We want to sell an untethered high-pressure cleaning drone to contractors who wash façades, roofs and solar arrays where a lift can't go. Nothing may trail to the ground: water, pump and power all fly. It goes out through dealers who train the crew and do the repairs, so parts that wear or break must come off with ordinary tools. Plan on 150 machines a year. We're a normal specialist drone builder: CNC milling and turning, sheet metal, welding, tube bending and printing near by, plus moulders, casters, extruders, forgers, composite and electronics suppliers we can call on.

It flies with 17 L of water and sprays 5 L/min from a 40 bar pump. Crews will fill the tank right up on the ground, so it has to hold and carry 30 L standing. The jet must leave at least 1 m ahead of the propellers and be aimed in flight: 40° to each side, 50° down, 30° up. I want 10 minutes of hover with a fifth of the charge left. It uses two of the plug-in packs our dealers already stock: 316 x 152 x 279 mm, 11.3 kg, 52.2 V, 38 Ah, 400 A each. Many customers' permits stop at 95 kg take-off mass. If you can't get there with all the water, tell me how much it may carry.

Open, leave the jet's reach aside and keep it within 3.5 m square. Folded, it goes into a van bay 2.5 m long and 1.2 m wide, and folding is done by hand without tools. One stopped motor mustn't bring it down out of control, and there must be a parachute that works when main power is gone. Electrics to IP55, since it works in its own spray and in full sun. Wind up to 10 m/s. It lands on rough ground, so any one foot may take the whole weight for a moment.

**Design reasoning**

**What the brief asks in numbers**

- 17 L at 5 L/min is 3.4 minutes of spraying per fill.
- A full tank on the ground weighs 30 x 9.81 = 294 N; I take 295 N.
- My mass budget without water is 78.1 kg: carrier 42.5, packs 22.6, washing kit 13. My estimate of the parts as drawn is nearer 85 kg, so I size lift for 102 kg, or 1,000 N.
- One foot landing: 1,000 N up one leg.

**1. Eight rotors in four coaxial pairs**

Eight separate 1,375 mm propellers in a ring need about 1.4 m between axes. That is a ring radius of 0.7 / sin 22.5° = 1.83 m and a span of 5.0 m, against 3.5 m allowed. Four single rotors fit, but one stopped motor leaves a corner without lift. Pairs fit in about 3.1 x 2.8 m and leave a working rotor at every corner. If a motor stops, an even share would ask 250 N of its partner, which alone gives about 280 N. That is thin, so the flight controller shifts lift to the other diagonal: 2 x 200 + 2 x 300 = 1,000 N asks only 200 N of the lone rotor.

**2. Propeller size from hover time**

I estimate 9.5 N m per rotor at 1,500 rpm: 8 x 9.5 x 157 = 11.9 kW at the shafts. I allow 300 A for hover and 18 A for the pump. Four fifths of 76 Ah then lasts 60.8 / 318 = 0.19 h, or 11.5 minutes. Hover power rises roughly as diameter falls, so 1,100 mm propellers would take 375 A and give 9.3 minutes.

**3. Direct-drive motors**

| Per motor | Needs | Has |
|---|---|---|
| Hover | 9 to 10 N m | 11 N m rated, to be confirmed for potted windings |
| Full thrust, 2,000 rpm | 16 N m | 19 N m peak |

A pair gives 280 + 170 = 450 N, four pairs 1,800 N. Stator and magnets are bought. The cooling air brings spray to the windings, so they come potted, with the slots between the coils left open for the air. We turn base, bell and shaft. The 15 mm shaft is 420 stainless, hardened and ground because the propeller bends it at every turn. It runs in two 6002 bearings 67 mm apart, centre to centre.

**4. Moulded folding blades**

Sixteen blades a machine is 2,400 a year, which pays for moulds; laying up that many by hand doesn't suit us. The blades are solid PA6-GF30, with a thick nose that keeps mass forward against flutter. The eye is 12 mm thick, more than our moulder will shoot at once, so each blade is moulded over a spine of the same nylon. At 2,000 rpm a blade pulls 0.279 kg x 209² x 0.281 m = 3.4 kN. Its M8 pivot is therefore held on both sides, by a milled hub and a clamp plate.

**5. Arms that fold along the body**

The rear hinges stand about 120 mm above the front ones, so the rear arms fold over the front arms. Each arm is a 50 x 46 mm carbon tube. Where it leaves its socket the moment is 450 x 0.65 = 292 N m, or 84 MPa on 3,480 mm³.

At the hinge, 450 x 0.735 = 331 N m, less the arm's own weight, leaves about 285 N m. Over a lug 41 mm high that is a couple of 7 kN, so the 10 mm pin is hardened and the socket is milled from 7075-T6. A sprung hook holds the open arm, read by a switch. An index plunger is the second catch, and holds the arm folded.

**6. A lance carries the nozzle clear**

A nozzle under the nose would sit 0.9 m behind the front edge of the discs. A 30 x 27 mm carbon lance puts the tip about 1.3 m ahead of them. With 38 N at the head and its own weight, its root sees 108 N m: 108,000 / 912 = 118 MPa.

In one piece the lance would make the folded machine 3.8 m long, so it has two hinged couplers and folds in a Z. At each, a threaded sleeve with a 4° cone wedges the halves together and takes out the play.

**7. Jet and aiming**

The hose should leave 36 bar of the pump's 40, which gives √(2 x 3.6 MPa / 1,000 kg/m³) = 85 m/s. A 1.35 mm orifice with a discharge coefficient of 0.7 passes 1.0 mm² x 85 m/s = 5.1 L/min. Recoil is about 7 N. It acts 68 mm below the tilt axis and asks 0.5 N m of a servo rated 1 N m. Pan is 45° each way, tilt 60° down and 35° up.

**8. Kit inside the landing gear**

The water rides below the packs, between the legs. The rotomoulded HDPE tank drains to a sump and rests on two saddles over four posts. Taking off with it full would mean 85 + 30 = 115 kg, too much for the 110 kg parachute, so the flight controller reads the level sensor and refuses take-off above 17 L. Rails, bearers and posts are 22.2 mm square tube, sawn and drilled; the front frame is welded. The pump box is folded 5052 sheet. No hose or lead passes its lid, which comes off with tank and lance in place.

**9. How the rest is made at 150 a year**

- Milled or turned 6061: frame corners, motor mounts, yokes, lance fittings.
- Sawn 6063 profile: beams, cross members, pack guides.
- Bent 6061 tube, aged after bending: skid hoops.
- Moulded ASA, for the sun: nose shell, pod covers, parachute case. They have draft and no slides.
- Printed PA12: small cases with side holes, antenna feet, hose clips.
- Bought: pump, sensors, flight controller, servos, parachute, connectors.

**10. Power, leads and hoses**

Eight motors at 95 A plus kit and avionics take 780 A of the packs' 800. That is 390 A of 400 A each, and only if they share evenly; a lower current limit in the speed controllers must be worked out before release, or one pack may cut out. The packs feed the middle of two copper bars in a gasketed case. Leads run inside beams and arms, with slack stored in the tubes, and each arm unplugs at its corner. The motor leads have no fuses of their own and rely on the packs' protection. The servo lead runs inside the lance, the pressure hose in clips below it. The parachute trigger has its own cell and stops the motors before it fires.

**Assembly**

1. Weld the front frame; add posts, the last rail and saddles.
2. Fit the pump box, lance, nozzle head and tank.
3. Clamp the skid hoops and crossbars round the kit.
4. Bond and screw the airframe, then lower it onto the legs.
5. Slide on the nose shell, pin and plug in the arms, fit the antennas, drop in the packs.

**Service**

- With the pod covers off, an open spanner takes a motor off whole. Its three leads run to the controller without plugs, so they must be cut or unsoldered.
- The hose is unclipped ahead of a coupler before folding.
- Fold the lance before the arms. With the packs out, the lance straight and the rear arms folded, the machine tips onto its nozzle.

**Check against the brief**

| Target | Verdict |
|---|---|
| 17 L in flight | lift 1,800 N against 1,000 N; met |
| 95 kg take-off | missed: about 102 kg with 17 L. At the limit it carries about 10 L, and the take-off block must be set there instead of at 17 L for these customers |
| 5 L/min, 40 bar | 5.1 L/min by calculation; hose loss to be tested |
| 30 L standing | tank holds it, with over 20 L above its ledge and about 15 L below; saddles to be tested at 295 N |
| Jet 1 m ahead | met: 1.3 m level, about 1.25 m at full tilt |
| Aim 40° / 50° / 30° | range met: 45° / 60° / 35°; the hose's drag on the servos to be tested |
| 10 min hover | 11.5 min estimated; to be tested |
| Dealers' packs | two bays fit the 316 x 152 x 279 mm case, with 0.7 mm to spare on each side, and are keyed against reversal; ears, contacts and key groove are my assumption, to be checked on a stocked pack before release |
| 3.5 m square open | met: 3.1 x 2.8 m |
| Van bay 2.5 x 1.2 m | met: about 2.2 x 0.9 m, blades laid together and pointing out beyond the motors |
| Folding by hand | met: hooks, plungers and sleeves need no tools |
| One motor stopped | the other gives about 280 N and is asked for 200 N, with lift shifted to the other diagonal; to be tested |
| Parachute | rated for 110 kg against 102 kg with 17 L, above which take-off is blocked; 8 kg is little to spare on an estimated mass, so the machine must be weighed first; trigger on its own cell; opening to be tested |
| IP55 | gaskets, grommets, sealed units and potted motor windings; the pack sockets have no seal yet and need one round their contacts; then to be tested |
| Full sun | ASA covers suit it; nylon blades and clamps, the polyethylene tank and the heat in the closed electric cases to be tested |
| 10 m/s wind | missed: blade tips pass about 26 mm over the arm sockets and may dip 22 mm at 12 m/s; too close until the hubs are taller, then to be tested |
| One-foot landing | to be tested by drop |
| 150 a year | not shown: the processes are chosen for it, but shop hours and suppliers' capacity are to be worked out |
| Repair with ordinary tools | partly met: blades, motors, whole arms, skids and pump unscrew; bonded arm tubes, lance tubes and frame joints don't come apart, and motor leads must be cut or unsoldered |

Blade flutter, estimated to lie above 2,400 rpm against 2,000 in use, also needs a spin test before flight.

**To do next**

None of this is in the model that follows; all but 7 hold up its release.

1. Fuse each speed controller's lead at the bus bars, or one short may burn it or make the packs stop every motor. Each must open before the packs cut out; rating, and room for eight in the power case, to be worked out.
2. Lengthen the skids forward until it can't tip onto its nozzle; how far is to be worked out, with the room the front legs then leave for the lower blades and the folded lance.
3. Make the hubs taller: 26 - 22 = 4 mm over the sockets is too little. By how much is to be worked out, with the shaft's bending and the room to fold.
4. Have the motor supplier confirm 11 N m with the windings potted.
5. Put sealed plugs in the motor leads. These leave their controller 5 mm apart, too close for plugs side by side; room under the pod covers is to be worked out.
6. Seal the pack sockets round their contacts, check them on a stocked pack, and work out the speed controllers' lower current limit.
7. A question: arms and lance are changed whole, but may a broken frame come back to us?

design.py (build123d, millimetres) builds the pieces and their assembly, and ends with product, the parts list, where each made piece names the folder of its shop programs. Its other words: bodies: what moves as one, the first standing still; joins: how the copies of a body hold; joints: a tree, each at 0 in the pose drawn; stops: copies that meet at the end of a range; springs: their two ends; cables: drawn only; order: each copy with the way it comes from, and how far; show: about six seconds of the product at work; bends: pressed aside as the other moves; carries: the load of its use; yearly: how many are made in a year; spec: the ratings, loads, sizes and flows of such a product; drives: what moves each axis; tools: tool points with their payload; balances: it walks, flies, swims or balances. Part 1 of 6:

FILE: design.py
"""Untethered high-pressure cleaning drone: a folding coaxial octocopter with a washing kit in its landing gear.

The nose points to -y and +x is the aircraft's left. Sizes are in millimetres and degrees.
"""

import math
from collections import defaultdict, namedtuple
from functools import cache

from build123d import *


FRONT, REAR, LEFT, RIGHT = -1, 1, 1, -1
X, Y, Z = Vector(1, 0, 0), Vector(0, 1, 0), Vector(0, 0, 1)
CUT = Mode.SUBTRACT

# Arms. An arm's X runs outward from the face where it folds.
ROOT = {FRONT: (232, -325, 604), REAR: (209, 325, 721)}
ROOT_TILT = {FRONT: 0, REAR: -6}  # the rear arms rise as they fold, and pass over the front ones
ARM_LENGTH, ARM_SWEEP, ARM_FOLD = 735, 32, 122
ARM_D, ARM_BORE, ARM_START, ARM_SCREW = 50, 46, 10, 36
ROOT_HALF, CORNER_HALF, SOCKET_HALF = 31, 35, 34
SOCKET_BLOCK, SOCKET_LENGTH, SLEEVE_D = 52, 85, 60
HOLLOW_AT, HOLLOW_D, HOLLOW_DEEP = (21, 26), 11, 48  # in the corners of a socket's block, from the fold's face
HINGE_Y, HINGE_D, LUG_R, LUG_HALF, FORK_HALF = 45, 10, 11, 20.5, 22.1
BUSH_D, BUSH_LENGTH, BUSH_FLANGE = 14, 14, 1.5
LUG_BACK, LUG_ROOT = 13, 3  # the lug's reach on the side where the pin pulls, and the radius at its root
LATCH_Y, LATCH_PIVOT, LATCH_CATCH, LATCH_PIN, LATCH_LIFT = -40, 20, -12, 6, 14
HOOK_HALF, EAR_GAP, EAR_HALF = 4, 4.25, 12
SPRING_X, SPRING_D, SPRING_WIRE, SPRING_FITTED, SPRING_FREE, SPRING_SEAT = 42, 6, 0.7, 16, 22, 3
SENSOR_AT, SENSOR_D, SENSOR_LENGTH, SENSOR_GAP = (-17.5, -35), 5, 15, 0.5
LATCH_PLAY, LATCH_TAIL, BUFFER_Y, BUFFER_D, BUFFER_HIGH, BUFFER_SEAT = 0.2, 60, -23, 10, 5, 4.3
INDEX_R, INDEX_ANGLE, INDEX_D, INDEX_THREAD, INDEX_PULL = 15.5, 94, 5, 8, 5  # about the hinge
FOLD_WAY, FOLD_BORE, FOLD_WALL = 25, 20, 8
JACK_X, JACK_HALF, JACK_POLE, JACK_SIGNAL, JACK_SCREWS, JACK_PIN = (-46, -28), 13, 5.2, 15, ((-22, -9), (-22, 9)), (6, 8)
BAND_X = 150
CORNER_FLOOR, LEG_BOLT_R, TONGUE, TONGUE_LENGTH, CROSS_TAB = 8, 16, 14, 46, (54, 13)
POCKET_HALF, POCKET_BAY = 21, ((-42, 21), (-51, 30))  # a corner's pocket, and the rear one's bay for the head of a leg screw
POCKET_WAY = {FRONT: 28, REAR: 36}  # length of the leads' way from the side beam into the pocket
DRAIN_D, POCKET_DRAIN = 5, (-13, -16)  # rain leaves the front rail, and a corner's pocket at its low end

# Pods. A pod's origin is the middle of the rotor axis.
POD_TILT, POD_ROLL, CLOCK_X = 8, 3, -132
MOUNT_END, MOUNT_SEAT, MOUNT_HALF, MOUNT_HIGH, MOUNT_FACE, MOUNT_PLATE = -182, -75, 29, 30, 40, 8
MOUNT_NOSE, MOUNT_WEB, CLAMP_RING, CLAMP_STRIP = 36, 3.5, 8, 4  # the head's end and its wall; what the windows in the flanks leave
PINCH_X, PINCH_Z, RIDGE_HALF, RIDGE_TOP, SLIT = (-168, -132, -96), 35, 10, 40, 3.5
BASE_BOLTS = [(u, v) for u in (-26, 26) for v in (-21, 21)]
COVER_R, COVER_SHIFT, COVER_BAND, COVER_RIM_R, COVER_RIM, COVER_WALL, COVER_SCREW = 80, 6, 26, 60, 66, 2.5, (-35, 35)
ESC_LENGTH, ESC_HIGH, ESC_BASE, ESC_FIN, ESC_POCKET, ESC_SCREWS, LIGHT_AT = 120, 60, 14, 10, 11, ((6, 23), (114, -23)), (13, -4)
STAGE_SCREWS = [(87, v) for v in (-17, 0, 17)]

# Motors, 100 x 33 and 48 rpm/V. Heights count from the middle of the pod.
STATOR_D, STATOR_BORE, STATOR_Z, STATOR_HIGH, STATOR_SLOTS = 100, 42, 69, 33, 24
BELL_D, BELL_BORE, BELL_Z, BELL_ROOF, BELL_TOP, BELL_BOSS_D, HUB_Z = 112, 108, 68, 107, 111, 48, 119
SHAFT_D, BEARING_D, BEARING_HIGH, BEARING_Z, SPIGOT_D, FLANGE_D, FLANGE = 15, 32, 9, (30, 97), 40, 80, 5
CLIP_D, CLIP_HIGH, SHAFT_HEAD_D, SHAFT_HEAD, SHAFT_BORE, SHAFT_HOLLOW = 12, 1.3, 20, 3, 10, 44
SHAFT_SEAT, SHAFT_SLIDE, SHAFT_PRESS = 16, 0.012, 0.04  # the bell's seat; g6 in the bearings
SPACER_D, SPACER_COLLAR = 18.5, 28.5
BASE_NECK, BASE_WAIST, WAIST_Z = 44, 37, (48, 66)
KEY_D, KEY_R, KEY_Z = 3, 17, 77
DISC_D, DISC_VANE, DISC_PLATE, VANES, VENT_R = 140, 4, 2, 18, 38
HUB_BOLTS = [(u, v) for u in (-9, 9) for v in (-14, 14)]
PROP_D, PIVOT_R, PIVOT_D, EYE_R, EYE_HIGH, WASHER, HUB_PLATE, POST_HALF, CLAMP_PLATE = 1375, 36, 8, 20, 12, 1, 8, (15, 24), 4.76
BLADE_Z = HUB_Z + HUB_PLATE + WASHER + EYE_HIGH / 2
BLADE_SLEEVE, WAVE_GAP, PIVOT_SINK, POST_BORE = 12, 0.7, 3, 24
POST_TOP = BLADE_Z + EYE_HIGH / 2 + WASHER + WAVE_GAP
BLADE_FOLD = 92.5
SPINE_SHARE, SPINE_RIM, SPINE_END, SPINE_PIP = 0.35, 3.5, 572, 3  # of the blade's thickness; what lies ahead of it; its span
SPINE_BACK, SPINE_PIPS = (0.91, 0.85, 0.67, 0.63, 0.61, 0.57, 0.5, 0.38), (1, 3, 4, 5, 6, 7)  # of the chord at each station; stations with a pip
# Blade stations: span, leading edge, trailing edge, pitch, thickness, land at the edges, rise
BLADE = [(26, 19.7, -19.7, 0, 11.5, 10, 0), (55, 20, -23, 7, 10.5, 4, 0), (100, 28, -44, 17, 9.5, 1.6, 2), (155, 32, -58, 20, 9, 1.2, 5),
         (230, 31, -55, 17, 8.4, 1.2, 9), (330, 27, -47, 13, 7.4, 1.2, 14), (440, 22, -39, 10, 6.2, 1.2, 19), (550, 16, -31, 8, 4.8, 1.2, 25),
         (615, 11, -26, 7, 3.6, 1.2, 28), (PROP_D / 2 - PIVOT_R - 1, 0, -22, 7, 2.2, 1.2, 30)]
PHASE = {(LEFT, FRONT): (63, 42), (RIGHT, FRONT): (153, 147), (LEFT, REAR): (36, 102), (RIGHT, REAR): (80, 100)}  # where the upper and lower blades stand

# Centre frame
BEAM_X, BEAM_WIDE, BEAM_HIGH, BEAM_WALL, BEAM_WEB, BEAM_Z, BEAM_SLOPE, BEAM_WAY = 161, 25.4, 76.2, 2, 4, 659, 11.2, 15.5
CROSS_HIGH, CROSS_FLANGE, CROSS_WALL, CROSS_WAY = 63.5, 25.4, 3.2, 45
PACK_WIDE, PACK_BODY, PACK_LONG, PACK_HIGH, PACK_Y, PACK_DROP, PACK_FOOT = 316, 280, 152, 279, {FRONT: -149, REAR: 163}, 164, 14
EAR_WIDE, EAR_Z, EAR_LEAD, GUIDE_WIDE, GUIDE_DEEP, GUIDE_WALL, GUIDE_WEB, GUIDE_Z = 50, (-60, 56), (5, 3, 9), 57.15, 19.05, 3, 2.3, (-162, 81)
GUIDE_FLARE, PEG_AT = (2.4, 15), (15, 58)
GUIDE_SCREWS, PLUG_SCREWS, PLUG_POLES, PLUG_HIGH = (-20, 20), (-92, -70), (-70, -88), 40
CONTACT_AT, CONTACT, CONTACT_FLOAT = (11, 13), (5.6, 11.6, 14), 1.2
LOCK_X, LOCK_D, LOCK_HOLE, LOCK_OVER, LOCK_PULL, LOCK_RING = 10.5, 6.35, 8.5, 5, 6, 20
TRAY_Y, TRAY_LONG, TRAY_Z, TRAY_SHEET, TRAY_LIP = 7, 146, 548, 1.52, 24
TRAY_SCREWS, TRAY_WAYS, BRIDLE_EYES = (642, 670), (-18, 32), ((-3, 20), (17, 20))  # heights; along the beam; along and across it
BUS_Y, BUS_SHEET, CARRIER, FUSE_X, FUSE_HIGH = (-22, 22), 3.04, 12, {"Avionics fuse": -46, "Pilot fuse": 0, "Kit fuse": 46}, 22
ARM_LUGS, ARM_LANES, ARM_LEAD = {FRONT: (39, 35, 39), REAR: (65, 0, 22)}, (18, 27), 6  # place, turn and lane of a lug; heights of its two leads
PACK_LUGS, PACK_TURN, PACK_LANE, PACK_LEAD = {FRONT: (13, 24), REAR: (-13, 39)}, 40, 52, 12  # place of a lug and height of its lead
FUSE_LANES = {"Avionics fuse": (RIGHT, 31, 5), "Pilot fuse": (LEFT, 42, 4), "Kit fuse": (LEFT, 31, 7)}  # wall, height and lead
POWER_CASE, POWER_EARS, CASE_WALL, CASE_LID, CASE_SEAL = (212, 128, 50), [(u, v) for u in (-92, 0, 92) for v in (-69, 69)], 2, 3, 3
CHUTE_HALF, CHUTE_SEAM, CHUTE_TOP, CHUTE_WALL, CHUTE_ROUND, CHUTE_RIBS = 142, 741, 792, 2, 3, (-45, 45)
CHUTE_Z, CHUTE_LEGS, CHUTE_RIVET, BRIDLE_D = (625, 685), (124, 54), (146.5, 28), 5
ANGLE_LEG, ANGLE_WALL, ANGLE_LONG = 50.8, 4.76, 26

# Nose
SHELL_ROUND, SHELL_ROOF, SHELL_SLOPE, SHELL_END, SHELL_BACK, SHELL_FLOOR = 8, (-480, 660), 11, -171, -148, 510
PANEL_SCREW, EAR_SCREW, KNUCKLE_AT, PORT_AT = (36, 644), (166, -374), (112, -456, 514), (-454, 622)
LAMP_AT, LAMP_TURN, LAMP_SIZE, LENS_X, LAMP_BARREL = (109, -490, 635), 14, (58, 29), 14, 20
RADAR_Y, RADAR_Z, RADAR_FOOT, RADAR_TOP, PLINTH_SCREW, RADAR_BOLT_R = -382, 699, 27, 847, 62, 40
DECK_HALF, DECK_Y, DECK_SHEET, DECK_WAY, DECK_SCREWS = 128, (-472.5, -331), 2.28, (0, -400), (-90, 0, 90)
DECK_TOP = ROOT[FRONT][2] - CROSS_HIGH / 2
PILOT_AT, PILOT_SCREWS, HUB_AT, BOARD, BOARD_HOLES, STANDOFF = (-68, -402), (-40, 24), (66, -408), (90, 64, 1.6), (40, 27), 8
PILOT_SOCKETS = {"right mast": (-44, 27), "left mast": (-30, 27), "tail": (-16, 27), "backup": (-2, 27), "kit": (12, 27), "hub": (44, 27),
                 "supply": (-2, 12), "radio": (12, 12), "stereo": (44, 12)}
STAY_AT, STAY, HUB_CASE, HUB_EARS = (36, 626.5), 140, (100, 74, 42), [(u, v) for u in (-55, 55) for v in (-25, 25)]
HUB_PAD, HUB_PAD_HIGH = 40, 6.35
HUB_PLUGS = {"front left": (26, 24), "rear left": (13, 24), "front right": (0, 24), "rear right": (-13, 24), "tail radar": (-26, 24), "parachute": (38, 0),
             "lamps": (27, -24), "chin": (14, -24), "radar": (0, -24), "radio": (-14, -24), "pilot": (-27, -24), "supply": (-38, 0)}
HUB_LEADS = {name: 3 for name in HUB_PLUGS} | {"tail radar": 4, "radar": 4, "radio": 4, "pilot": 4, "supply": 5}  # their diameters
BAY_WAYS, BAY_GLAND = {"pressure": (55, -36), "supply": (55, -18), "pump": (55, 0), "driver": (55, 18), "head": (55, 36), "level": (-55, 36), "link": (-55, 18)}, 12
KIT_PLUGS = {"supply": (-38, 0), "pump": (-24, 0), "link": (-26, 24), "head": (-9, 24), "driver": (8, 24), "level": (25, 24), "pressure": (25, -24)}
CHIN_SCREWS, BAR_AT, BAR_SCREWS, CAMERA_AT, CAMERA_HALF = ((9, -422), (9, -376)), (0, -436, 508), (-12, 12), (0, -438, 469), 20
BRACKET_HALF, GIMBAL_D, GIMBAL_SCREW, CAMERA_D = 36, 34, 10, 27

# Landing gear
SKID_X, LEG_D, LEG_WALL, HOOP_R, HOOP_LEAN = 244, 28.575, 1.5, 70, 7
HOOP_Y, LEG_RAKE = {FRONT: -399, REAR: 487}, {FRONT: 10.4, REAR: 16.8}
CONE_D, CONE_NECK, CONE_LENGTH, CONE_SEAT, CONE_BOLT = 56, 37, 82, 32, 73
CONE_BORE = {FRONT: 16, REAR: 8}  # above the leg; a rear socket's tapped holes lean further toward it
CROSSBAR_Z, CROSSBAR_D, CROSSBAR_GAP, TEE_SCREWS, TEE_HALF = 230, 19.05, 18, ((26, 18.5), (24, -19), (-23, 0)), 9.5
WHIP_Z, WHIP_TURN, TIE_Z = {FRONT: 458, REAR: 562}, {FRONT: 56, REAR: 20}, ((LEFT, FRONT, 405), (LEFT, FRONT, 275), (LEFT, REAR, 448), (LEFT, REAR, 290))

# Cradle, tank and pump box
RAIL, RAIL_WALL, RAIL_HALF, RAIL_Y, BEARER_X, YOKE_SCREW = 22.225, 2.5, 274, (-300, 25, 185), 124, 20
YOKE_SOLE, YOKE_PINCH = 2.5, 0.2
SKID_TOP = YOKE_SOLE + LEG_D
RAIL_TOP = SKID_TOP + RAIL
POST_X, SHOE, SHOE_HALF, SHOE_HIGH, SHOE_GUSSET, TIE_SCREW, TIE_SHEET = 193, 8, 14.25, 34, (46, 10), 24, 3.04
SADDLE_Y, SADDLE_LONG, SADDLE_HALF, SADDLE_DEEP, SADDLE_PLATE, SADDLE_SCREW = 98, 314, 14.9, 38, 4, 18
LEDGE_Z, TANK_WALL, TANK_ROUND, TANK_TOP, TANK_NUTS = 281, 3, 6, 414, (-40, 228)
FILLER_AT, FILLER_TILT, FILLER_D, NECK_D, NECK_PITCH, CAP_D = (0, 292, 448), 10, 116, 140, 4, 176
SUMP_AT, GAUGE_AT, GAUGE_END, TANK_HOLE, BUSH_BORE = (0, 125, 110), (22, 85, 380), 8, 22, 16
BOX_X, BOX_Y, BOX_WIDE, BOX_DEEP, BOX_HIGH, BOX_SHEET, BOX_LIP = 30, -286, 390, 114, 160, 1.52, 22
OUTLET_AT, OUTLET_D, OUTLET_BOLT_R, HATCH_AT, HATCH, HATCH_SCREW = (-10, 136), 84, 35, (104, 122), 78, 33
VENT_AT, VENT_PITCH, VENT_SLOT = (208, 124), 6, (3, 14)
CLIP_X, BOX_FLOOR_Y, LID_Y, LID_X, BACK_Y, LID_SEAM = (-150, -50, 60, 175), (-268, -198), (-266, -218), (-130, 190), -188, -204
PUMP_AT, PUMP_FEET, PUMP_PAD, PUMP_BOLT, DRIVER_AT, DRIVER_FEET = (95, -230, 110), [(u, v) for u in (-62, -14) for v in (-28, 28)], 3, 37, (-70, -230), (-28, 28)
BAY_DEEP, BAY_LONG, BAY_HIGH, BAY_Z, BAY_SEAM, BAY_SCREWS, BAY_LID = 78, 104, 134, 127, 19, (-40, 40), (72, 32)
BAY_SKIRT = (-54, 54, 11), (-55, 14, 20)  # the stepped band along the lid's seam: from, to and width
GASKET, RUBBER_GAP, FOAM_GAP = 2, 1.6, 1.4  # squeezed by 20 and 30 per cent

# Lance and nozzle head
LANCE_Z, LANCE_D, LANCE_BORE, LANCE_ROOT, COUPLER_Y, HEAD_Y = 265, 30, 27, -92, (-990, -1872), -2688
TRESTLE_Y, TRESTLE, STRUT_D, STRUT_LEAN, STRUT_TOP, STRUT_LENGTH, CAP_SCREW = (RAIL_Y[0], -105), 24, 18, 21, (36, -24), 195, 24
COUPLER_D, COUPLER_BACK, COUPLER_FRONT, COUPLER_SEATS, COUPLER_PIN, COUPLER_FOLD = 36, 78, 74, (22, 30), (26, 5), 175
COUPLER_PITCH, COUPLER_THREAD, NUT_START, NUT_END, NUT_D, NUT_TURNS, LIP_Y, LIP_LENGTH, LEAD_BORE = 2, 44, 14, 72, 42, 14, -6, 27, 9
COUPLER_BLOCK, CONE_START, CONE_ANGLE = 39, 12.5, 4  # the seat of a coupler's sleeve
HOSE_D, HOSE_DROP, HOSE_CLIPS = 7, 25, (-525, -1222, -1745, -2195)  # the hose has a bore of 4
HOSE_BOW = (-60, -2270, 211), (-128, -2355, 173), (-122, -2450, 165), (-62, -2540, 174)  # slack for the nozzle's whole range; sideways
HEAD_DROP, HEAD_HALF, HEAD_WALL, HEAD_Y_RANGE, HEAD_Z_RANGE = 20, 29, 2.5, (-40, 13), (-47, 22)
FORK_GAP, FORK_ARM, FORK_BASE, FORK_PLUG = 30.5, 6, (35, 43), 32
PAN_AT, BLOCK, BLOCK_Z, NOZZLE_Z, HEAD_SCREWS, RANGER_AT = (-10, -27), 22, (-81, -50), -68, ((23, 16), (-23, -14)), (-19, 11)
BLOCK_SEAM = 1.5, 0.5
SERVO, SERVO_AXIS, SERVO_SCREWS, SPLINE_D = (40, 20, 26), 9.5, ((26, -7), (26, 7)), 6
ORIFICE, SHANK, PORT_SEAL = 1.35, 12, 1.5

PITCH = {2: 0.4, 2.5: 0.45, 3: 0.5, 4: 0.7, 5: 0.8, 6: 1, 8: 1.25, 10: 1.5}
CLEAR = {2: 2.4, 3: 3.4, 4: 4.5, 5: 5.5, 6: 6.6, 8: 8.2}
CLINCH = {4: (5.4, 7.9, 2), 5: (6.4, 8.7, 2), 6: (8.7, 11, 4)}  # hole, body and height
CLINCH_HOLE, STANDOFF_HOLE, RIVET_HOLE = CLINCH[4][0], 4.2, 7
DRAFT, WALL = 1.5, 2.5  # of the mouldings
SHUT_OFF, WALL_ROOT, RIB_ROOT = 3, 1.2, 0.6  # the lean of steel that shuts on steel, and the radii of inside corners


# ---------------------------------------------------------------- features

def sin(angle):
    return math.sin(math.radians(angle))


def cos(angle):
    return math.cos(math.radians(angle))


def tan(angle):
    return math.tan(math.radians(angle))


def polar(radius, angle):
    return radius * cos(angle), radius * sin(angle)


def turn(point, angle):
    """A corner (u, v[, radius]) turned about the origin."""
    u, v, *radius = point
    return u * cos(angle) - v * sin(angle), u * sin(angle) + v * cos(angle), *radius


def both(half):
    """The whole outline from its half at u > 0."""
    return [*half, *((-u, v, *radius) for u, v, *radius in reversed(half))]


def facing(origin, z, x=None):
    return Plane(origin=origin, x_dir=x, z_dir=z).location


def spot(frame, point):
    return (frame * Pos(Vector(point))).position


def way(frame, direction):
    return spot(frame, direction) - frame.position


def outline(corners):
    """A sketch through corners (u, v) or (u, v, radius)."""
    twice_area = sum(a[0] * b[1] - a[1] * b[0] for a, b in zip(corners, [*corners[1:], corners[0]]))
    corners = corners if twice_area > 0 else corners[::-1]
    with BuildSketch(mode=Mode.PRIVATE) as sketch:
        Polygon(*(corner[:2] for corner in corners), align=None)
        for u, v, *radius in corners:
            if radius:
                fillet(sketch.vertices().sort_by_distance((u, v, 0))[0], radius[0])
    return sketch.sketch


def oblong(wide, high, radius, u=0, v=0):
    return [(u + a * wide / 2, v + b * high / 2, *([radius] if radius else [])) for a, b in ((-1, -1), (1, -1), (1, 1), (-1, 1))]


def prism(axis, corners, start, end, mode=Mode.ADD):
    """Extrudes an outline along "x" (corners are y, z), "y" (x, z) or "z" (x, y)."""
    sketch = outline(corners) if isinstance(corners, list) else corners
    plane, along = {"x": (Plane.YZ, X), "y": (Plane.XZ, Y), "z": (Plane.XY, Z)}[axis]
    extrude(Pos(along * start) * plane.location * sketch, amount=abs(end - start), dir=along * math.copysign(1, end - start), mode=mode)


def drafted(axis, corners, start, end, angle=DRAFT, mode=Mode.ADD):
    """Like prism, narrowing from start to end."""
    plane, along = {"x": (Plane.YZ, X), "y": (Plane.XZ, Y), "z": (Plane.XY, Z)}[axis]
    face, along = (Pos(along * start) * plane.location * outline(corners)).face(), along * math.copysign(1, end - start)
    extrude(face if face.normal_at().dot(along) > 0 else -face, amount=abs(end - start), taper=angle, mode=mode)


def block(xs, ys, zs, mode=Mode.ADD):
    with Locations(tuple(sum(span) / 2 for span in (xs, ys, zs))):
        Box(*(abs(span[1] - span[0]) for span in (xs, ys, zs)), mode=mode)


def rod(start, along, d, length, mode=Mode.ADD, end_d=None):
    """A cylinder, or with end_d a cone."""
    with Locations(facing(start, along)):
        foot = (Align.CENTER, Align.CENTER, Align.MIN)
        Cone(d / 2, end_d / 2, length, align=foot, mode=mode) if end_d else Cylinder(d / 2, length, align=foot, mode=mode)


def turned(builder, profile, plane=Plane.XZ):
    """Revolves (diameter, length) corners about the plane's second axis. The piece keeps them for the lathe."""
    revolve(plane.location * outline([(d / 2, z, *radius) for d, z, *radius in profile]), Axis((0, 0, 0), plane.y_dir))
    builder.profile = profile


def ring(bore, d, z0, z1):
    return [(bore, z0), (d, z0), (d, z1), (bore, z1)]


Hole = namedtuple("Hole", "kind at along d depth pitch")


def hole(at, along, d, depth, kind="drill"):
    """kind: drill, sunk (with a small countersink), ream, flat (a counterbore), or bore (milled, with a lead-in)."""
    return Hole(kind, Vector(at), Vector(along).normalized(), d, depth, 0)


def tap(at, along, d, depth, through=False, pitch=None):
    pitch = pitch or PITCH[d]
    return Hole("tap", Vector(at), Vector(along).normalized(), d, depth + 2.2 * pitch * through, pitch)


def moved(frame, holes):
    return [h._replace(at=spot(frame, h.at), along=way(frame, h.along)) for h in holes]


def mirrored(plane, holes):
    flip = lambda v: v - plane.z_dir * 2 * v.dot(plane.z_dir)
    return [h._replace(at=flip(h.at), along=flip(h.along)) for h in holes]


def clearing(holes, grip):
    """The clearance holes in a piece of thickness grip that is screwed on at these tapped holes."""
    return [hole(h.at - h.along * grip, h.along, CLEAR[h.d], grip + 0.5) for h in holes]


def drilled(builder, holes=()):
    """Sinks the holes, and gives the piece, which keeps them and its blank for the machines."""
    blank = builder.part
    for h in holes:
        rod(h.at, h.along, h.d, h.depth, CUT)
        if h.kind == "tap":
            rod(h.at, h.along, round(h.d - h.pitch + 0.01, 1), h.depth + 3 * h.pitch, CUT)
        if h.kind in ("bore", "sunk"):
            rod(h.at, h.along, h.d + 1.2, 0.6, CUT, end_d=h.d)
    piece = builder.part
    piece.blank, piece.holes, piece.profile = blank, list(holes), getattr(builder, "profile", None)
    return piece


def sharp_edges(part, inside=True, least=20):
    """The edges at which faces meet in a notch, or else in a ridge, of at least that angle."""
    sides, found = defaultdict(list), ShapeList()
    for face in part.faces():
        for edge in face.edges():
            sides[edge].append(face.normal_at(edge @ 0.5))
    for edge, (first, *others) in sides.items():
        if others and first.get_angle(others[0]) > least and (first.cross(others[0]).dot(edge % 0.5) < 0) == inside:
            found.append(edge)
    return found


def faceted(faces, inside, inset=0.0):
    """A convex body, the same on both sides of x = 0. Each face at x > 0 is three of its points."""
    body = Solid.make_box(3000, 3000, 3000, Plane((-1500, -1500, -1500)))
    for face in faces:
        for side in (1, -1):
            a, b, c = (Vector(side * x, y, z) for x, y, z in face)
            out = (b - a).cross(c - a).normalized()
            out *= math.copysign(1, out.dot(a - Vector(inside)))
            if side > 0 or abs(out.X) > 1e-6:
                body = body.split(Plane(a - out * inset, z_dir=out), Keep.BOTTOM)
    return body


Bend = namedtuple("Bend", "start end")  # a right angle toward +Z, on a radius of one thickness; what lies left of the line turns
K_FACTOR, EDGE_BREAK = 0.38, 0.25


def allowance(sheet):
    return math.pi / 2 * sheet * (1 + K_FACTOR)


def deduction(sheet):
    """What the blank is shorter than the outside sizes, for each bend."""
    return 4 * sheet - allowance(sheet)


def folded(builder, flat, sheet, bends=(), brushed=False):
    """Folds a flat pattern. A bend stands after the one that carries it. Brushed, its outline and slots are broken on both faces."""
    half, panels = allowance(sheet) / 2, [(flat.face(), Location())]
    for start, end in bends:
        start, end = Vector(start), Vector(end)
        line, length = facing(start, Z, end - start), (end - start).length
        index = min(range(len(panels)), key=lambda i: panels[i][0].distance_to((start + end) / 2))
        face, place = panels.pop(index)
        zone = line * Face(Wire.make_polygon([(0, -half), (length, -half), (length, half), (0, half)]))
        parts = (face - zone).faces()
        child = parts.sort_by(lambda f: f.distance_to(spot(line, (length / 2, half + 1, 0))))[0]
        swing = line * Pos(0, -half, 2 * sheet) * Rot(90, 0, 0) * Pos(0, -half, -2 * sheet) * line.inverse()
        panels += [(part, place * swing if part is child else place) for part in parts]
        edge = Face(Wire.make_polygon([(0, -half, 0), (length, -half, 0), (length, -half, sheet), (0, -half, sheet)]))
        add(place * line * Solid.revolve(edge, 90, Axis((0, -half, 2 * sheet), X)))
    for face, place in panels:
        add(place * Solid.extrude(face, Z * sheet))
    if brushed:
        chamfer([edge for edge in sharp_edges(builder.part, inside=False) if not edge.is_closed and abs(edge.length - sheet) > 0.001], EDGE_BREAK)
    piece = builder.part
    piece.flat, piece.sheet, piece.bends = flat.face(), sheet, list(bends)
    return piece


def pierced(corners, holes):
    """A flat pattern with round holes (u, v, d) and windows (lists of corners)."""
    with BuildSketch(mode=Mode.PRIVATE) as sketch:
        add(outline(corners)) if isinstance(corners, list) else Circle(corners / 2)
        for cut in holes:
            if isinstance(cut, list):
                add(outline(cut), mode=CUT)
            else:
                with Locations(cut[:2]):
                    Circle(cut[2] / 2, mode=CUT)
    return sketch.sketch


# ---------------------------------------------------------------- standard parts

SCREW_HEADS = {  # across, high, key
    "ISO4762": {2: (3.8, 2, 1.5), 3: (5.5, 3, 2.5), 4: (7, 4, 3), 5: (8.5, 5, 4), 6: (10, 6, 5)},
    "ISO4017": {5: (7.5, 3.5, 8)},
    "ISO7380": {3: (5.7, 1.65, 2), 4: (7.6, 2.2, 2.5), 5: (9.5, 2.75, 3), 8: (14, 4.4, 5)},
    "TAPPING": {2.2: (4.2, 1.8, 1.2), 2.9: (5.5, 2.4, 1.6), 4.2: (8, 3.5, 2.4)}}
NUTS = {4: (7, 3.2, 5), 5: (8, 4.7, 6.2), 8: (13, 6.8, 9.2)}  # across flats, hexagon's height, height


@cache
def make_screw(name):
    standard, size = name.split()
    d, length = map(float, size.lstrip("M").split("x"))
    across, high, key = SCREW_HEADS[standard][d]
    head = {"ISO4762": [(across, 0.9 * high), (0.9 * across, high)], "ISO7380": [(across, 0.15 * high), (0.84 * across, 0.55 * high), (0.5 * across, high)],
            "ISO4017": [(across, high)], "TAPPING": [(across, 0.58 * high), (0.66 * across, high)]}[standard]
    tip = (0.2 * d, 0.8 * d) if standard == "TAPPING" else (0.78 * d, 0.12 * d)
    with BuildPart() as screw:
        turned(screw, [(0, -length), (tip[0], -length), (d, tip[1] - length), (d, 0), (across, 0), *head, (0, high)])
        prism("z", [polar(key / 2 / cos(30), 60 * k) for k in range(6)], high, *((0, Mode.ADD) if standard == "ISO4017" else (0.45 * high, CUT)))
    return screw.part


@cache
def make_set_screw():
    """ISO 4026 M3 x 4."""
    with BuildPart() as screw:
        turned(screw, [(0, -4), (2.3, -4), (3, -3.64), (3, 0), (0, 0)])
        prism("z", [polar(0.75 / cos(30), 60 * k) for k in range(6)], 0, -1.6, CUT)
    return screw.part


@cache
def make_nut(d):
    flats, hexagon, high = NUTS[d]
    with BuildPart() as nut:
        prism("z", [polar(flats / 2 / cos(30), 60 * k) for k in range(6)], 0, hexagon)
        rod(Z * hexagon, Z, 0.94 * flats, high - hexagon, end_d=0.8 * flats)
        rod((0, 0, 0), Z, d, high, CUT)
    return nut.part


@cache
def make_round(*profile):
    """A plain round standard part."""
    with BuildPart() as part:
        turned(part, list(profile))
    return part.part


def make_dowel(d, length):
    return make_round((0, 0), (0.8 * d, 0), (d, 0.1 * d), (d, length - 0.1 * d), (0.8 * d, length), (0, length))


def make_tube(bore, d, length):
    return make_round(*ring(bore, d, 0, length))


def make_clinch_nut(d):
    shank, body, high = CLINCH[d]
    return make_round((d, -0.9), (shank, -0.9), (shank, 0), (body, 0), (body, high), (d, high))


def make_rivet_nut(wall):
    """Closed rivet nut M5 as set, with its bulge behind the wall"""
    d = RIVET_HOLE
    return make_round((5, 0), (d + 1.2, 0), (d, 0.6), (d, wall), (d + 3, wall), (d + 3, wall + 1.4), (d, wall + 2), (d, 16), (0, 16), (0, 14), (5, 14))


def make_bearing_ring(outer):
    """Bearing 6002-2RS; the seals stand back 0.3."""
    if not outer:
        return make_tube(SHAFT_D, 20.4, BEARING_HIGH)
    return make_round((20.8, 0.3), (26.6, 0.3), (26.6, 0), (BEARING_D, 0), (BEARING_D, BEARING_HIGH), (26.6, BEARING_HIGH), (26.6, BEARING_HIGH - 0.3), (20.8, BEARING_HIGH - 0.3))


@cache
def make_e_clip():
    with BuildPart() as clip:
        turned(clip, ring(CLIP_D, 23, 0, CLIP_HIGH))
        block((0, 12), (-5.1, 5.1), (0, CLIP_HIGH), CUT)
    return clip.part


@cache
def make_cable_tie(d, wide):
    with BuildPart() as tie:
        turned(tie, ring(d, d + 2.6, -wide / 2, wide / 2))
        block((d / 2 + 0.5, d / 2 + 7), (-4, 4), (-wide / 2 - 1, wide / 2 + 1))
    return tie.part


# ---------------------------------------------------------------- motors and propellers

BASE_TAPS = [tap((u, v, MOUNT_FACE), -Z, 5, MOUNT_PLATE, through=True) for u, v in BASE_BOLTS]
HUB_TAPS = [tap((u, v, HUB_Z), -Z, 5, HUB_Z - BELL_ROOF, through=True) for u, v in HUB_BOLTS]
PIVOT_HOLES = [hole((side * PIVOT_R, 0, HUB_Z + HUB_PLATE), -Z, CLEAR[PIVOT_D], HUB_PLATE + 1) for side in (1, -1)]
DISC_TAPS = [tap((*polar(VENT_R, 90 + 120 * k), BELL_TOP), -Z, 3, BELL_TOP - BELL_ROOF, through=True) for k in range(3)]


@cache
def make_motor_base():
    """Carries two pressed-in bearings 6002 C3 and the stator, which is bonded on and keyed by a pin."""
    low, top, seat = BEARING_Z[0], BEARING_Z[1] + BEARING_HIGH, STATOR_BORE - 0.08
    flange_top, neck, bore, spigot, race = MOUNT_FACE + FLANGE, BASE_NECK, 29.5, SPIGOT_D - 0.05, BEARING_D - 0.02  # N7
    with BuildPart() as base:
        turned(base, [(BEARING_D + 1, low), (spigot - 1, low), (spigot, low + 0.5), (spigot, MOUNT_FACE), (FLANGE_D - 1, MOUNT_FACE), (FLANGE_D, MOUNT_FACE + 0.5),
                      (FLANGE_D, flange_top - 0.5), (FLANGE_D - 1, flange_top), (neck, flange_top), (neck, WAIST_Z[0]), (BASE_WAIST, WAIST_Z[0]), (BASE_WAIST, WAIST_Z[1]),
                      (neck, WAIST_Z[1]), (neck, STATOR_Z), (seat, STATOR_Z), (seat, top - 2), (seat - 1.4, top), (BEARING_D + 1, top), (race, top - 0.5), (race, BEARING_Z[1]), (bore, BEARING_Z[1]), (bore, low + BEARING_HIGH),
                      (race, low + BEARING_HIGH), (race, low + 0.5)])
        return drilled(base, clearing(BASE_TAPS, FLANGE) + [hole((STATOR_BORE / 2, 0, KEY_Z), -X, KEY_D - 0.02, STATOR_BORE / 2 - KEY_R, "ream")])


@cache
def make_stator():
    """Wound laminations. The coils are potted, and the slots between them stay open for air"""
    with BuildPart() as stator:
        turned(stator, ring(STATOR_BORE, STATOR_D, STATOR_Z, STATOR_Z + STATOR_HIGH))
        with Locations(Z * (STATOR_Z + STATOR_HIGH / 2)), PolarLocations(STATOR_D / 2 - 7, STATOR_SLOTS):
            Box(16, 2, STATOR_HIGH, mode=CUT)
        block((KEY_R, KEY_R + 6.4), (-KEY_D / 2 - 0.03, KEY_D / 2 + 0.03), (STATOR_Z, STATOR_Z + STATOR_HIGH), CUT)
    return stator.part


def make_magnet_ring():
    """Steel yoke with its magnets, across an air gap of 0.5"""
    return make_round(*ring(STATOR_D + 1, BELL_BORE - 0.1, STATOR_Z, STATOR_Z + STATOR_HIGH + 1))


@cache
def make_bell():
    step, bore = STATOR_Z + STATOR_HIGH + 1, SHAFT_SEAT - 0.02
    with BuildPart() as bell:
        turned(bell, [(BELL_BORE + 1, BELL_Z), (BELL_D, BELL_Z), (BELL_D, BELL_TOP - 1), (BELL_D - 2, BELL_TOP), (BELL_BOSS_D, BELL_TOP), (BELL_BOSS_D, HUB_Z - 0.5),
                      (BELL_BOSS_D - 1, HUB_Z), (bore + 1, HUB_Z), (bore, HUB_Z - 0.5), (bore, BELL_ROOF), (BELL_BORE - 4, BELL_ROOF), (BELL_BORE - 4, step),
                      (BELL_BORE, step), (BELL_BORE, BELL_Z + 0.5)])
        vents = [hole((*polar(VENT_R, 60 * k), BELL_TOP), -Z, 18, 5) for k in range(6)]
        return drilled(bell, HUB_TAPS + DISC_TAPS + vents)


@cache
def make_bearing_spacer():
    """Between the inner rings. Its collar centres it in the base until the shaft is in"""
    low, top, bore = BEARING_Z[0] + BEARING_HIGH, BEARING_Z[1], SHAFT_D + 0.5
    with BuildPart() as spacer:
        turned(spacer, [(bore, low), (SPACER_D, low), (SPACER_D, top - 3), (SPACER_COLLAR, top - 3), (SPACER_COLLAR, top - 1), (SPACER_D + 1, top - 1), (SPACER_D + 1, top),
                        (bore + 1, top), (bore, top - 0.5)])
        return drilled(spacer)


@cache
def make_motor_shaft():
    """Hardened and ground: the propeller bends it to and fro at every turn.
    Its thick end is pressed through the warmed bell, and the rest slides into the bearings by hand, so no force passes their balls.
    The head centres the hub, a clip takes the thrust, and a chosen shim sets the end play"""
    d, seat, groove = SHAFT_D - SHAFT_SLIDE, SHAFT_SEAT + SHAFT_PRESS, (BEARING_Z[0] - CLIP_HIGH - 0.05, BEARING_Z[0])
    end, step, top = groove[0] - 4, BELL_ROOF + 0.5, HUB_Z + SHAFT_HEAD
    with BuildPart() as shaft:
        turned(shaft, [(0, end), (d - 1.6, end), (d, end + 0.8), (d, groove[0]), (CLIP_D, groove[0]), (CLIP_D, groove[1]), (d, groove[1]), (d, step), (seat, step + 1), (seat, HUB_Z),
                       (SHAFT_HEAD_D - 0.05, HUB_Z), (SHAFT_HEAD_D - 0.05, top - 0.5), (SHAFT_HEAD_D - 1, top), (SHAFT_BORE, top), (SHAFT_BORE, SHAFT_HOLLOW),
                       (0, SHAFT_HOLLOW - SHAFT_BORE / 2 / tan(70))])
        return drilled(shaft)


@cache
def make_cooling_disc():
    """Its vanes draw air between the potted coils and through the bell's vents."""
    plate = BELL_TOP + DISC_VANE
    with BuildPart() as disc:
        turned(disc, ring(BELL_BOSS_D + 1, DISC_D, plate, plate + DISC_PLATE))
        with BuildSketch(Plane.XY.offset(plate)):
            with PolarLocations(DISC_D / 2 - 11.5, VANES):
                Rectangle(21, 1.6)
            with Locations(*((h.at.X, h.at.Y) for h in DISC_TAPS)):
                Circle(3.6)
        extrude(amount=-DISC_VANE, taper=1.5)
        for h in DISC_TAPS:
            rod(h.at, Z, CLEAR[3], DISC_VANE + DISC_PLATE, CUT, end_d=CLEAR[3] + 0.2)
    return disc.part


def hub_outline():
    reach = PIVOT_R + EYE_R - 2
    return [(reach, -15, 12), (reach, 15, 12), (POST_HALF[0], POST_HALF[1], 4), (-POST_HALF[0], POST_HALF[1], 4), (-reach, 15, 12), (-reach, -15, 12),
            (-POST_HALF[0], -POST_HALF[1], 4), (POST_HALF[0], -POST_HALF[1], 4)]


@cache
def make_hub():
    """The post between the blades spaces the clamp plate, and stops the blades when they fold."""
    with BuildPart() as hub:
        prism("z", hub_outline(), HUB_Z, HUB_Z + HUB_PLATE)
        prism("z", oblong(2 * POST_HALF[0], 2 * POST_HALF[1] - 2, 2), HUB_Z + HUB_PLATE, POST_TOP)
        pilot = hole(Z * HUB_Z, Z, SHAFT_HEAD_D, SHAFT_HEAD + 1, "bore")
        wells = [hole((h.at.X, 0, HUB_Z), Z, 14.5, PIVOT_SINK, "flat") for h in PIVOT_HOLES]
        hollow = hole(Z * POST_TOP, -Z, POST_BORE, POST_TOP - HUB_Z - SHAFT_HEAD - 0.5, "flat")  # under the clamp plate
        return drilled(hub, clearing(HUB_TAPS, POST_TOP - HUB_Z) + PIVOT_HOLES + wells + [pilot, hollow])


@cache
def make_clamp_plate():
    flat = pierced(hub_outline(), [(u, v, CLEAR[5]) for u, v in HUB_BOLTS] + [(side * PIVOT_R, 0, CLEAR[8] + 0.1) for side in (1, -1)])
    with BuildPart() as plate:
        return folded(plate, flat, CLAMP_PLATE)


@cache
def make_friction_washer():
    with BuildPart() as washer:
        return folded(washer, pierced(2 * EYE_R - 6, [(0, 0, BLADE_SLEEVE + 0.3)]), WASHER)


@cache
def make_blade_sleeve():
    """The blade swings on it. The pivot bolt clamps it solid, so the wave washer alone sets the friction"""
    d, length = BLADE_SLEEVE - 0.2, POST_TOP - HUB_Z - HUB_PLATE
    with BuildPart() as sleeve:
        turned(sleeve, [(CLEAR[PIVOT_D], 0), (d, 0), (d, length - 0.4), (d - 0.8, length), (CLEAR[PIVOT_D], length)])
        return drilled(sleeve)


def make_wave_washer():
    """Pressed down to half its height, from which it springs back."""
    return make_tube(BLADE_SLEEVE + 1, 22, WAVE_GAP)


def blade_line(station, share):
    """Points across the chord: the upper skin for share 0.5, the camber line for 0, the lower skin for -0.5. It is thickest at a fifth of the chord."""
    span, lead, trail, pitch, thick, land, rise = station
    points = []
    for k in range(11):
        t = (k / 10) ** 1.5
        y, full = lead + (trail - lead) * t, math.sqrt(5 * t) * (1.25 * (1 - t)) ** 2
        camber = (lead - trail) * 0.16 * t * (1 - t) * min(pitch / 10, 1)
        points.append(Vector(span, y, rise + y * tan(pitch) + camber + share * (land + (thick - land) * full)))
    return points


def blade_section(station, share):
    upper, lower = blade_line(station, share / 2), blade_line(station, -share / 2)
    return Wire([Edge.make_spline(upper), Edge.make_line(upper[-1], lower[-1]), Edge.make_spline(lower[::-1]), Edge.make_line(lower[0], upper[0])])


@cache
def blade_body(share):
    """Eye and blade, with that share of their thickness."""
    with BuildPart(mode=Mode.PRIVATE) as body:
        with BuildSketch():
            Circle(EYE_R)
            Rectangle(BLADE[0][0], 2 * EYE_R, align=(Align.MIN, Align.CENTER))
        extrude(amount=share * EYE_HIGH / 2, both=True)
        add(Solid.make_loft([blade_section(station, share) for station in BLADE]))
    return body.part


@cache
def spine_room():
    """The middle layer of the blade, as far as that is thicker than one moulded wall, and pins through both skins."""
    r, chord = EYE_R - SPINE_RIM, lambda station, share: (station[0], station[1] + (station[2] - station[1]) * share)
    nose, back = [(span, lead - SPINE_RIM) for span, lead, *_ in BLADE[1:len(SPINE_BACK)]], [chord(*pair) for pair in zip(BLADE, SPINE_BACK)][1:]
    with BuildPart(mode=Mode.PRIVATE) as room:
        add(blade_body(SPINE_SHARE))
        plan = [(-r, r, r - 0.1), (BLADE[0][0], r), *nose, (SPINE_END, chord(BLADE[len(SPINE_BACK) - 1], 0.25)[1], 2), *back[::-1], (BLADE[0][0], -r), (-r, -r, r - 0.1)]
        prism("z", plan, -60, 60, Mode.INTERSECT)
        for k in SPINE_PIPS:
            rod((*chord(BLADE[k], 0.25), -60), Z, SPINE_PIP, 120)
    return room.part


@cache
def make_blade_spine(hand):
    """The blade's first shot. The pin through its eye and its pips hold it in the second mould"""
    with BuildPart() as spine:
        add(spine_room())
        add(blade_body(1), mode=Mode.INTERSECT)
        rod(Z * -EYE_HIGH / 2, Z, BLADE_SLEEVE, EYE_HIGH, CUT)
        if hand < 0:
            mirror(about=Plane.XZ, mode=Mode.REPLACE)
    return spine.part


@cache
def make_blade(hand):
    """hand 1 lifts when it turns anticlockwise, seen from above. It rises to the tip, to clear the arm at rest.
    Eye and blade are solid: the thick nose is stiff in torsion and keeps the mass forward, so that flutter lies above 2400 rpm."""
    with BuildPart() as blade:
        add(blade_body(1))
        add(spine_room(), mode=CUT)
        rod(Z * -EYE_HIGH / 2, Z, BLADE_SLEEVE, EYE_HIGH, CUT)
        if hand < 0:
            mirror(about=Plane.XZ, mode=Mode.REPLACE)
    return blade.part


# ---------------------------------------------------------------- pods

MOTOR = {1: Rot(0, -POD_TILT, 0), -1: Rot(0, -POD_TILT, 0) * Rot(180, 0, 0)}  # upper and lower, in the pod
ESC = {1: Pos(MOUNT_END, MOUNT_HALF, 0), -1: Rot(180, 0, 0) * Pos(MOUNT_END, MOUNT_HALF, 0)}
ESC_TAPS = [tap((x, 0, z), -Y, 3, 8) for x, z in ESC_SCREWS]
STAGE_TAPS = [tap((x, ESC_POCKET, z), -Y, 3, 6) for x, z in STAGE_SCREWS]
COVER_SPOTS = [turn((COVER_SCREW[0], level * COVER_SCREW[1]), POD_TILT) for level in (1, -1)]


def cover_taps(side):
    return [tap((x, side * MOUNT_HALF, z), -Y * side, 4, 7) for x, z in COVER_SPOTS]


def pinch_taps(ridge):
    return [tap((x, -SLIT / 2, ridge * PINCH_Z), -Y, 4, RIDGE_HALF - SLIT / 2, through=True) for x in PINCH_X]


def clock_tap(ridge):
    """Opposite the pinch. Its screw ends in a hole of the tube, which sets the pod's roll and holds it if the pinch lets go"""
    return tap((CLOCK_X, 0, -ridge * MOUNT_HIGH), Z * ridge, 5, MOUNT_HIGH - ARM_D / 2, through=True)


@cache
def make_motor_mount(ridge):
    """Clamps the arm tube and holds two motors back to back. The pinch ridge is on top (1) or underneath (-1).
    Under the controllers its flanks are open, and leave a ring round the tube at each pinch screw."""
    head = lambda u, w, *radius: turn((u, w, *radius), POD_TILT)
    window, web, ridge_end = MOUNT_FACE - MOUNT_PLATE, MOUNT_NOSE - MOUNT_WEB, MOUNT_SEAT - 8
    with BuildPart() as mount:
        prism("y", [(MOUNT_END, -MOUNT_HIGH), (-62, -MOUNT_HIGH, 12), head(-44, -MOUNT_FACE, 4), head(MOUNT_NOSE, -MOUNT_FACE, 4), head(MOUNT_NOSE, MOUNT_FACE, 4),
                    head(-44, MOUNT_FACE, 4), (-58, MOUNT_HIGH, 12), (MOUNT_END, MOUNT_HIGH)], -MOUNT_HALF, MOUNT_HALF)
        prism("y", [(MOUNT_SEAT + 6, -19, 8), head(-40, -window, 8), head(web, -window, 6.5), head(web, window, 6.5), head(-40, window, 8), (MOUNT_SEAT + 6, 19, 8)],
              -MOUNT_HALF, MOUNT_HALF, CUT)
        for near, far in zip(PINCH_X, PINCH_X[1:]):
            prism("y", oblong(far - near - CLAMP_RING, 2 * (MOUNT_HIGH - CLAMP_STRIP), 6.5, (near + far) / 2), -MOUNT_HALF, MOUNT_HALF, CUT)
        block((MOUNT_END, ridge_end), (-RIDGE_HALF, RIDGE_HALF), (ridge * MOUNT_HIGH, ridge * RIDGE_TOP))
        prism("z", [(MOUNT_END, -SLIT / 2), (MOUNT_SEAT - 3, -SLIT / 2, 1.7), (MOUNT_SEAT - 3, SLIT / 2, 1.7), (MOUNT_END, SLIT / 2)], ridge * 24, ridge * RIDGE_TOP, CUT)
        holes = [hole(X * MOUNT_END, X, ARM_D + 0.1, MOUNT_SEAT - MOUNT_END, "bore"), hole(X * MOUNT_SEAT, X, 25, 7), clock_tap(ridge)]
        holes += pinch_taps(ridge) + [hole((x, RIDGE_HALF, ridge * PINCH_Z), -Y, CLEAR[4], RIDGE_HALF - 1) for x in PINCH_X]
        for side in (1, -1):
            holes += moved(MOTOR[side], BASE_TAPS + [hole(Z * MOUNT_FACE, -Z, SPIGOT_D, MOUNT_PLATE + 1, "bore")]) + moved(ESC[side], ESC_TAPS) + cover_taps(side)
        return drilled(mount, holes)

def cover_body(inset):
    """The half of the pod at y > 0, or with an inset the room in it, which runs out at the rims and the mouth."""
    past = 1 if inset else 0
    mouth = -78.5 - past

    def section(place, radius):
        lean = radius * sin(2)
        edge = math.sqrt(radius ** 2 - (lean - past) ** 2)
        arc = Edge.make_three_point_arc((edge, -past, 0), (0, radius - lean, 0), (-edge, -past, 0))
        return place * Wire([arc, Edge.make_line(arc @ 1, arc @ 0)])

    rims = [section(MOTOR[1] * Pos(0, 0, level * (COVER_RIM + past)) * Rot(-SHUT_OFF * level, 0, 0), COVER_RIM_R - 1.15 * inset - 0.5 * past) for level in (-1, 1)]
    bands = [section(Pos(COVER_SHIFT, 0, level * COVER_BAND), COVER_R - 1.04 * inset) for level in (-1, 1)]
    wide, high = MOUNT_HALF + ESC_BASE + ESC_FIN + 3.5 - inset, ESC_HIGH / 2 + 4.5 - inset
    with BuildPart(mode=Mode.PRIVATE) as body:
        add(Solid.make_loft([rims[0], *bands, rims[1]], ruled=True))
        prism("x", [(-past, -high), (wide, 1 - high, 4 - inset), (wide, high - 1, 4 - inset), (-past, high)], mouth - 1, -40)
        split(bisect_by=Plane((mouth, 0, 0), z_dir=(cos(SHUT_OFF), -sin(SHUT_OFF), 0)), keep=Keep.TOP)
        if inset:
            fillet([edge for edge in body.edges().filter_by(GeomType.CIRCLE) if edge.radius > COVER_RIM_R + 10], 6)
        else:
            fillet(sharp_edges(body.part), WALL_ROOT)
    return body.part


def cover_wells(inset):
    """Bosses for the two screws, or with an inset their wells."""
    return [Solid.make_cone(6.4 - inset, 7.6 - inset, 60, Plane((x, MOUNT_HALF + inset, z), z_dir=Y)) for x, z in COVER_SPOTS]


@cache
def cover_room():
    """Less the two bosses, whose roots are rounded."""
    room, bosses = cover_body(COVER_WALL) - cover_wells(0), cover_wells(-0.1)
    roots = [edge for edge in sharp_edges(room, inside=False) if edge.center().Y > MOUNT_HALF + 1 and any(boss.is_inside(edge.center()) for boss in bosses)]
    return room.fillet(1, roots)


@cache
def make_pod_cover(side):
    with BuildPart() as cover:
        add(cover_body(0))
        add(cover_room(), mode=CUT)
        add(cover_wells(2.2), mode=CUT)
        for x, z in COVER_SPOTS:
            rod((x, MOUNT_HALF, z), Y, CLEAR[4], 3, CUT)
        if side < 0:
            mirror(about=Plane.XZ, mode=Mode.REPLACE)
    return cover.part


def esc_section():
    top, lands, fins = ESC_BASE + ESC_FIN, (16, ESC_LENGTH - 11), range(20, 104, 6)
    corners = [(0, 0), (ESC_LENGTH, 0), (ESC_LENGTH, top), (lands[1], top), (lands[1], ESC_BASE)]
    for x in reversed(fins):
        corners += [(x + 2.5, ESC_BASE), (x + 2, top), (x + 0.5, top), (x, ESC_BASE)]
    return corners + [(lands[0], ESC_BASE), (lands[0], top), (3, top), (0, top - 3)]


@cache
def make_esc_case():
    """A finned profile; the power stage lies in its back, and the leads leave under the pod cover."""
    with BuildPart() as case:
        prism("z", esc_section(), -ESC_HIGH / 2, ESC_HIGH / 2)
        prism("y", oblong(ESC_LENGTH - 22, ESC_HIGH - 6, 5, ESC_LENGTH / 2), 0, ESC_POCKET, CUT)
        for x, z in ESC_SCREWS:  # it runs on beside each screw
            prism("y", oblong(ESC_LENGTH / 2, ESC_HIGH - 17, 5, x + math.copysign(ESC_LENGTH / 4 - 3, z), -math.copysign(5.5, z)), 0, ESC_POCKET, CUT)
        block((ESC_LENGTH - 12, ESC_LENGTH), (0, ESC_POCKET), (-16, 16), CUT)
        top = ESC_BASE + ESC_FIN
        wells = [hole((x, top, z), -Y, 6, top - ESC_BASE, "flat") for x, z in (*ESC_SCREWS, *STAGE_SCREWS)]
        return drilled(case, wells + clearing(ESC_TAPS, ESC_BASE) + clearing(STAGE_TAPS, ESC_BASE - ESC_POCKET) + [hole((LIGHT_AT[0], top, LIGHT_AT[1]), -Y, 4, top - ESC_POCKET + 1, "flat")])


@cache
def make_esc_board():
    """Potted power stage"""
    with BuildPart() as board:
        prism("y", oblong(82, 50, 4, 54), ESC_POCKET - 9, ESC_POCKET)
        return drilled(board, STAGE_TAPS)


@cache
def make_arm_light():
    with BuildPart() as light:
        prism("y", oblong(6, 28, 2.5, *LIGHT_AT), ESC_BASE + ESC_FIN, ESC_BASE + ESC_FIN + 1.5)
        for d, mode in ((3.9, Mode.ADD), (3, CUT)):  # a sleeve for its lead
            rod((LIGHT_AT[0], ESC_BASE + ESC_FIN, LIGHT_AT[1]), -Y, d, ESC_BASE + ESC_FIN - ESC_POCKET, mode)
    return light.part


# ---------------------------------------------------------------- arm folds

TUBE_TAPS = [tap((ARM_SCREW, 0, side * SOCKET_HALF), -Z * side, 5, SOCKET_HALF - ARM_D / 2, through=True) for side in (1, -1)]


@cache
def make_arm_tube():
    """Ground to 50 h9 at its ends, and drilled in a jig. Of the two holes at the pod, each hand of arm uses one."""
    with BuildPart() as tube:
        length = ARM_LENGTH + MOUNT_SEAT - ARM_START
        rod(X * ARM_START, X, ARM_D, length)
        rod(X * ARM_START, X, ARM_BORE, length, CUT)
        rod((ARM_SCREW, 0, -ARM_D), Z, 5.2, 2 * ARM_D, CUT)
        for level in (1, -1):
            rod(X * (ARM_LENGTH + CLOCK_X), way(Rot(-level * POD_ROLL, 0, 0), Z * level), 5.2, ARM_D, CUT)
    return tube.part


def latch_ears(x):
    """Two ears on the latch side, for a pin at x."""
    face, tip = -ROOT_HALF, LATCH_Y - 7
    near, far = (x - 7, x + 7)
    for side in (1, -1):
        prism("z", [(near, face + 1), (near, tip, 6.9), (far, tip, 6.9), (far, face + 1)], side * EAR_GAP, side * EAR_HALF)
    return hole((x, LATCH_Y, EAR_HALF), -Z, LATCH_PIN - 0.02, 2 * EAR_HALF + 1.5, "ream")


def index_spot(fold, z):
    """Where the corner's index plunger meets the socket when the arm is folded so far."""
    u, v = polar(INDEX_R, INDEX_ANGLE - fold)
    return Vector(u, HINGE_Y + v, z)


@cache
def make_arm_socket():
    """Bonded and screwed on the tube. The hinge lug is at +Y and the latch at -Y; turned over, it serves the other hand.
    The index plunger rides on the lug, and drops into one hole with the arm open and into the other with it folded."""
    rib, field = 1.6, (40, 0, 20, 44)  # half a rib; middle, width and height of the ribbed field
    with BuildPart() as socket:
        prism("x", oblong(2 * ROOT_HALF, 2 * SOCKET_HALF, 4), 0, SOCKET_BLOCK)
        rod(X * SOCKET_BLOCK, X, SLEEVE_D, SOCKET_LENGTH - SOCKET_BLOCK)
        face = ROOT_HALF - HINGE_Y
        lug = [(0, face - 1), (0, -LUG_R, LUG_ROOT), (-LUG_BACK, -LUG_R, 9), (-LUG_BACK, 5, 8), (-2.5, 21.5, 3), (6, 20, 8), (17, 8, 16), (19.5, face, 6.5),
               (27, face), (27, face - 1)]
        prism("z", [(u, v + HINGE_Y, *radius) for u, v, *radius in lug], -LUG_HALF, LUG_HALF)
        u, v, wide, tall = field
        for side in (1, -1):
            prism("y", [(u, side * 3 * rib, 1.7), (u - wide / 2 + rib, side * (tall / 2 + 2), 1.7), (u + wide / 2 - rib, side * (tall / 2 + 2), 1.7)], ROOT_HALF - 3, ROOT_HALF, CUT)
            prism("y", [(u + side * rib, v, 1.7), (u + side * wide / 2, tall / 2 - 2, 1.7), (u + side * wide / 2, 2 - tall / 2, 1.7)], ROOT_HALF - 3, ROOT_HALF, CUT)
        holes = [latch_ears(LATCH_PIVOT), hole((0, HINGE_Y, LUG_HALF), -Z, BUSH_D, 2 * LUG_HALF + 1.5, "ream"), *TUBE_TAPS,
                 hole(X * SOCKET_LENGTH, -X, ARM_D + 0.3, SOCKET_LENGTH - ARM_START, "bore"), hole((0, 0, 0), X, FOLD_WAY, ARM_START + 1, "bore"),
                 hole((SPRING_X, -ROOT_HALF, 0), Y, SPRING_D + 1, SPRING_SEAT, "flat"), hole((0, BUFFER_Y, 0), X, BUFFER_D + 1, BUFFER_SEAT, "flat")]
        holes += [hole(index_spot(fold, level * LUG_HALF), -Z * level, INDEX_D + 0.3, LUG_HALF + 0.5) for fold in (0, ARM_FOLD) for level in (1, -1)]
        holes += [hole((0, a * HOLLOW_AT[0], b * HOLLOW_AT[1]), X, HOLLOW_D, HOLLOW_DEEP, "flat") for a in (1, -1) for b in (1, -1)]
        return drilled(socket, holes)


@cache
def make_hinge_bush():
    d, bore = BUSH_D + 0.04, HINGE_D + 0.03
    with BuildPart() as bush:
        turned(bush, [(bore, -BUSH_LENGTH), (d - 1, -BUSH_LENGTH), (d, 1 - BUSH_LENGTH), (d, 0), (19, 0), (19, BUSH_FLANGE), (bore + 0.8, BUSH_FLANGE), (bore, BUSH_FLANGE - 0.4)])
        return drilled(bush)


@cache
def make_hinge_pin():
    """Hardened and ground: it takes the arm's whole lift, 285 N m, as a couple of 7 kN. The lock nut closes the fork on the bushes."""
    d, shoulder, top = HINGE_D - 0.03, -CORNER_HALF + 2.5, CORNER_HALF
    relief, end = shoulder - 2.15, shoulder - 14
    with BuildPart() as pin:
        turned(pin, [(0, end), (6.4, end), (8, end + 0.8), (8, relief), (6.4, relief), (6.4, shoulder), (d - 1, shoulder), (d, shoulder + 0.5), (d, top), (17, top), (17, top + 3),
                     (15, top + 4), (0, top + 4)])
        for side in (1, -1):  # spanner flats
            block((side * 6.5, side * 9), (-9, 9), (top + 1, top + 4), CUT)
        return drilled(pin)
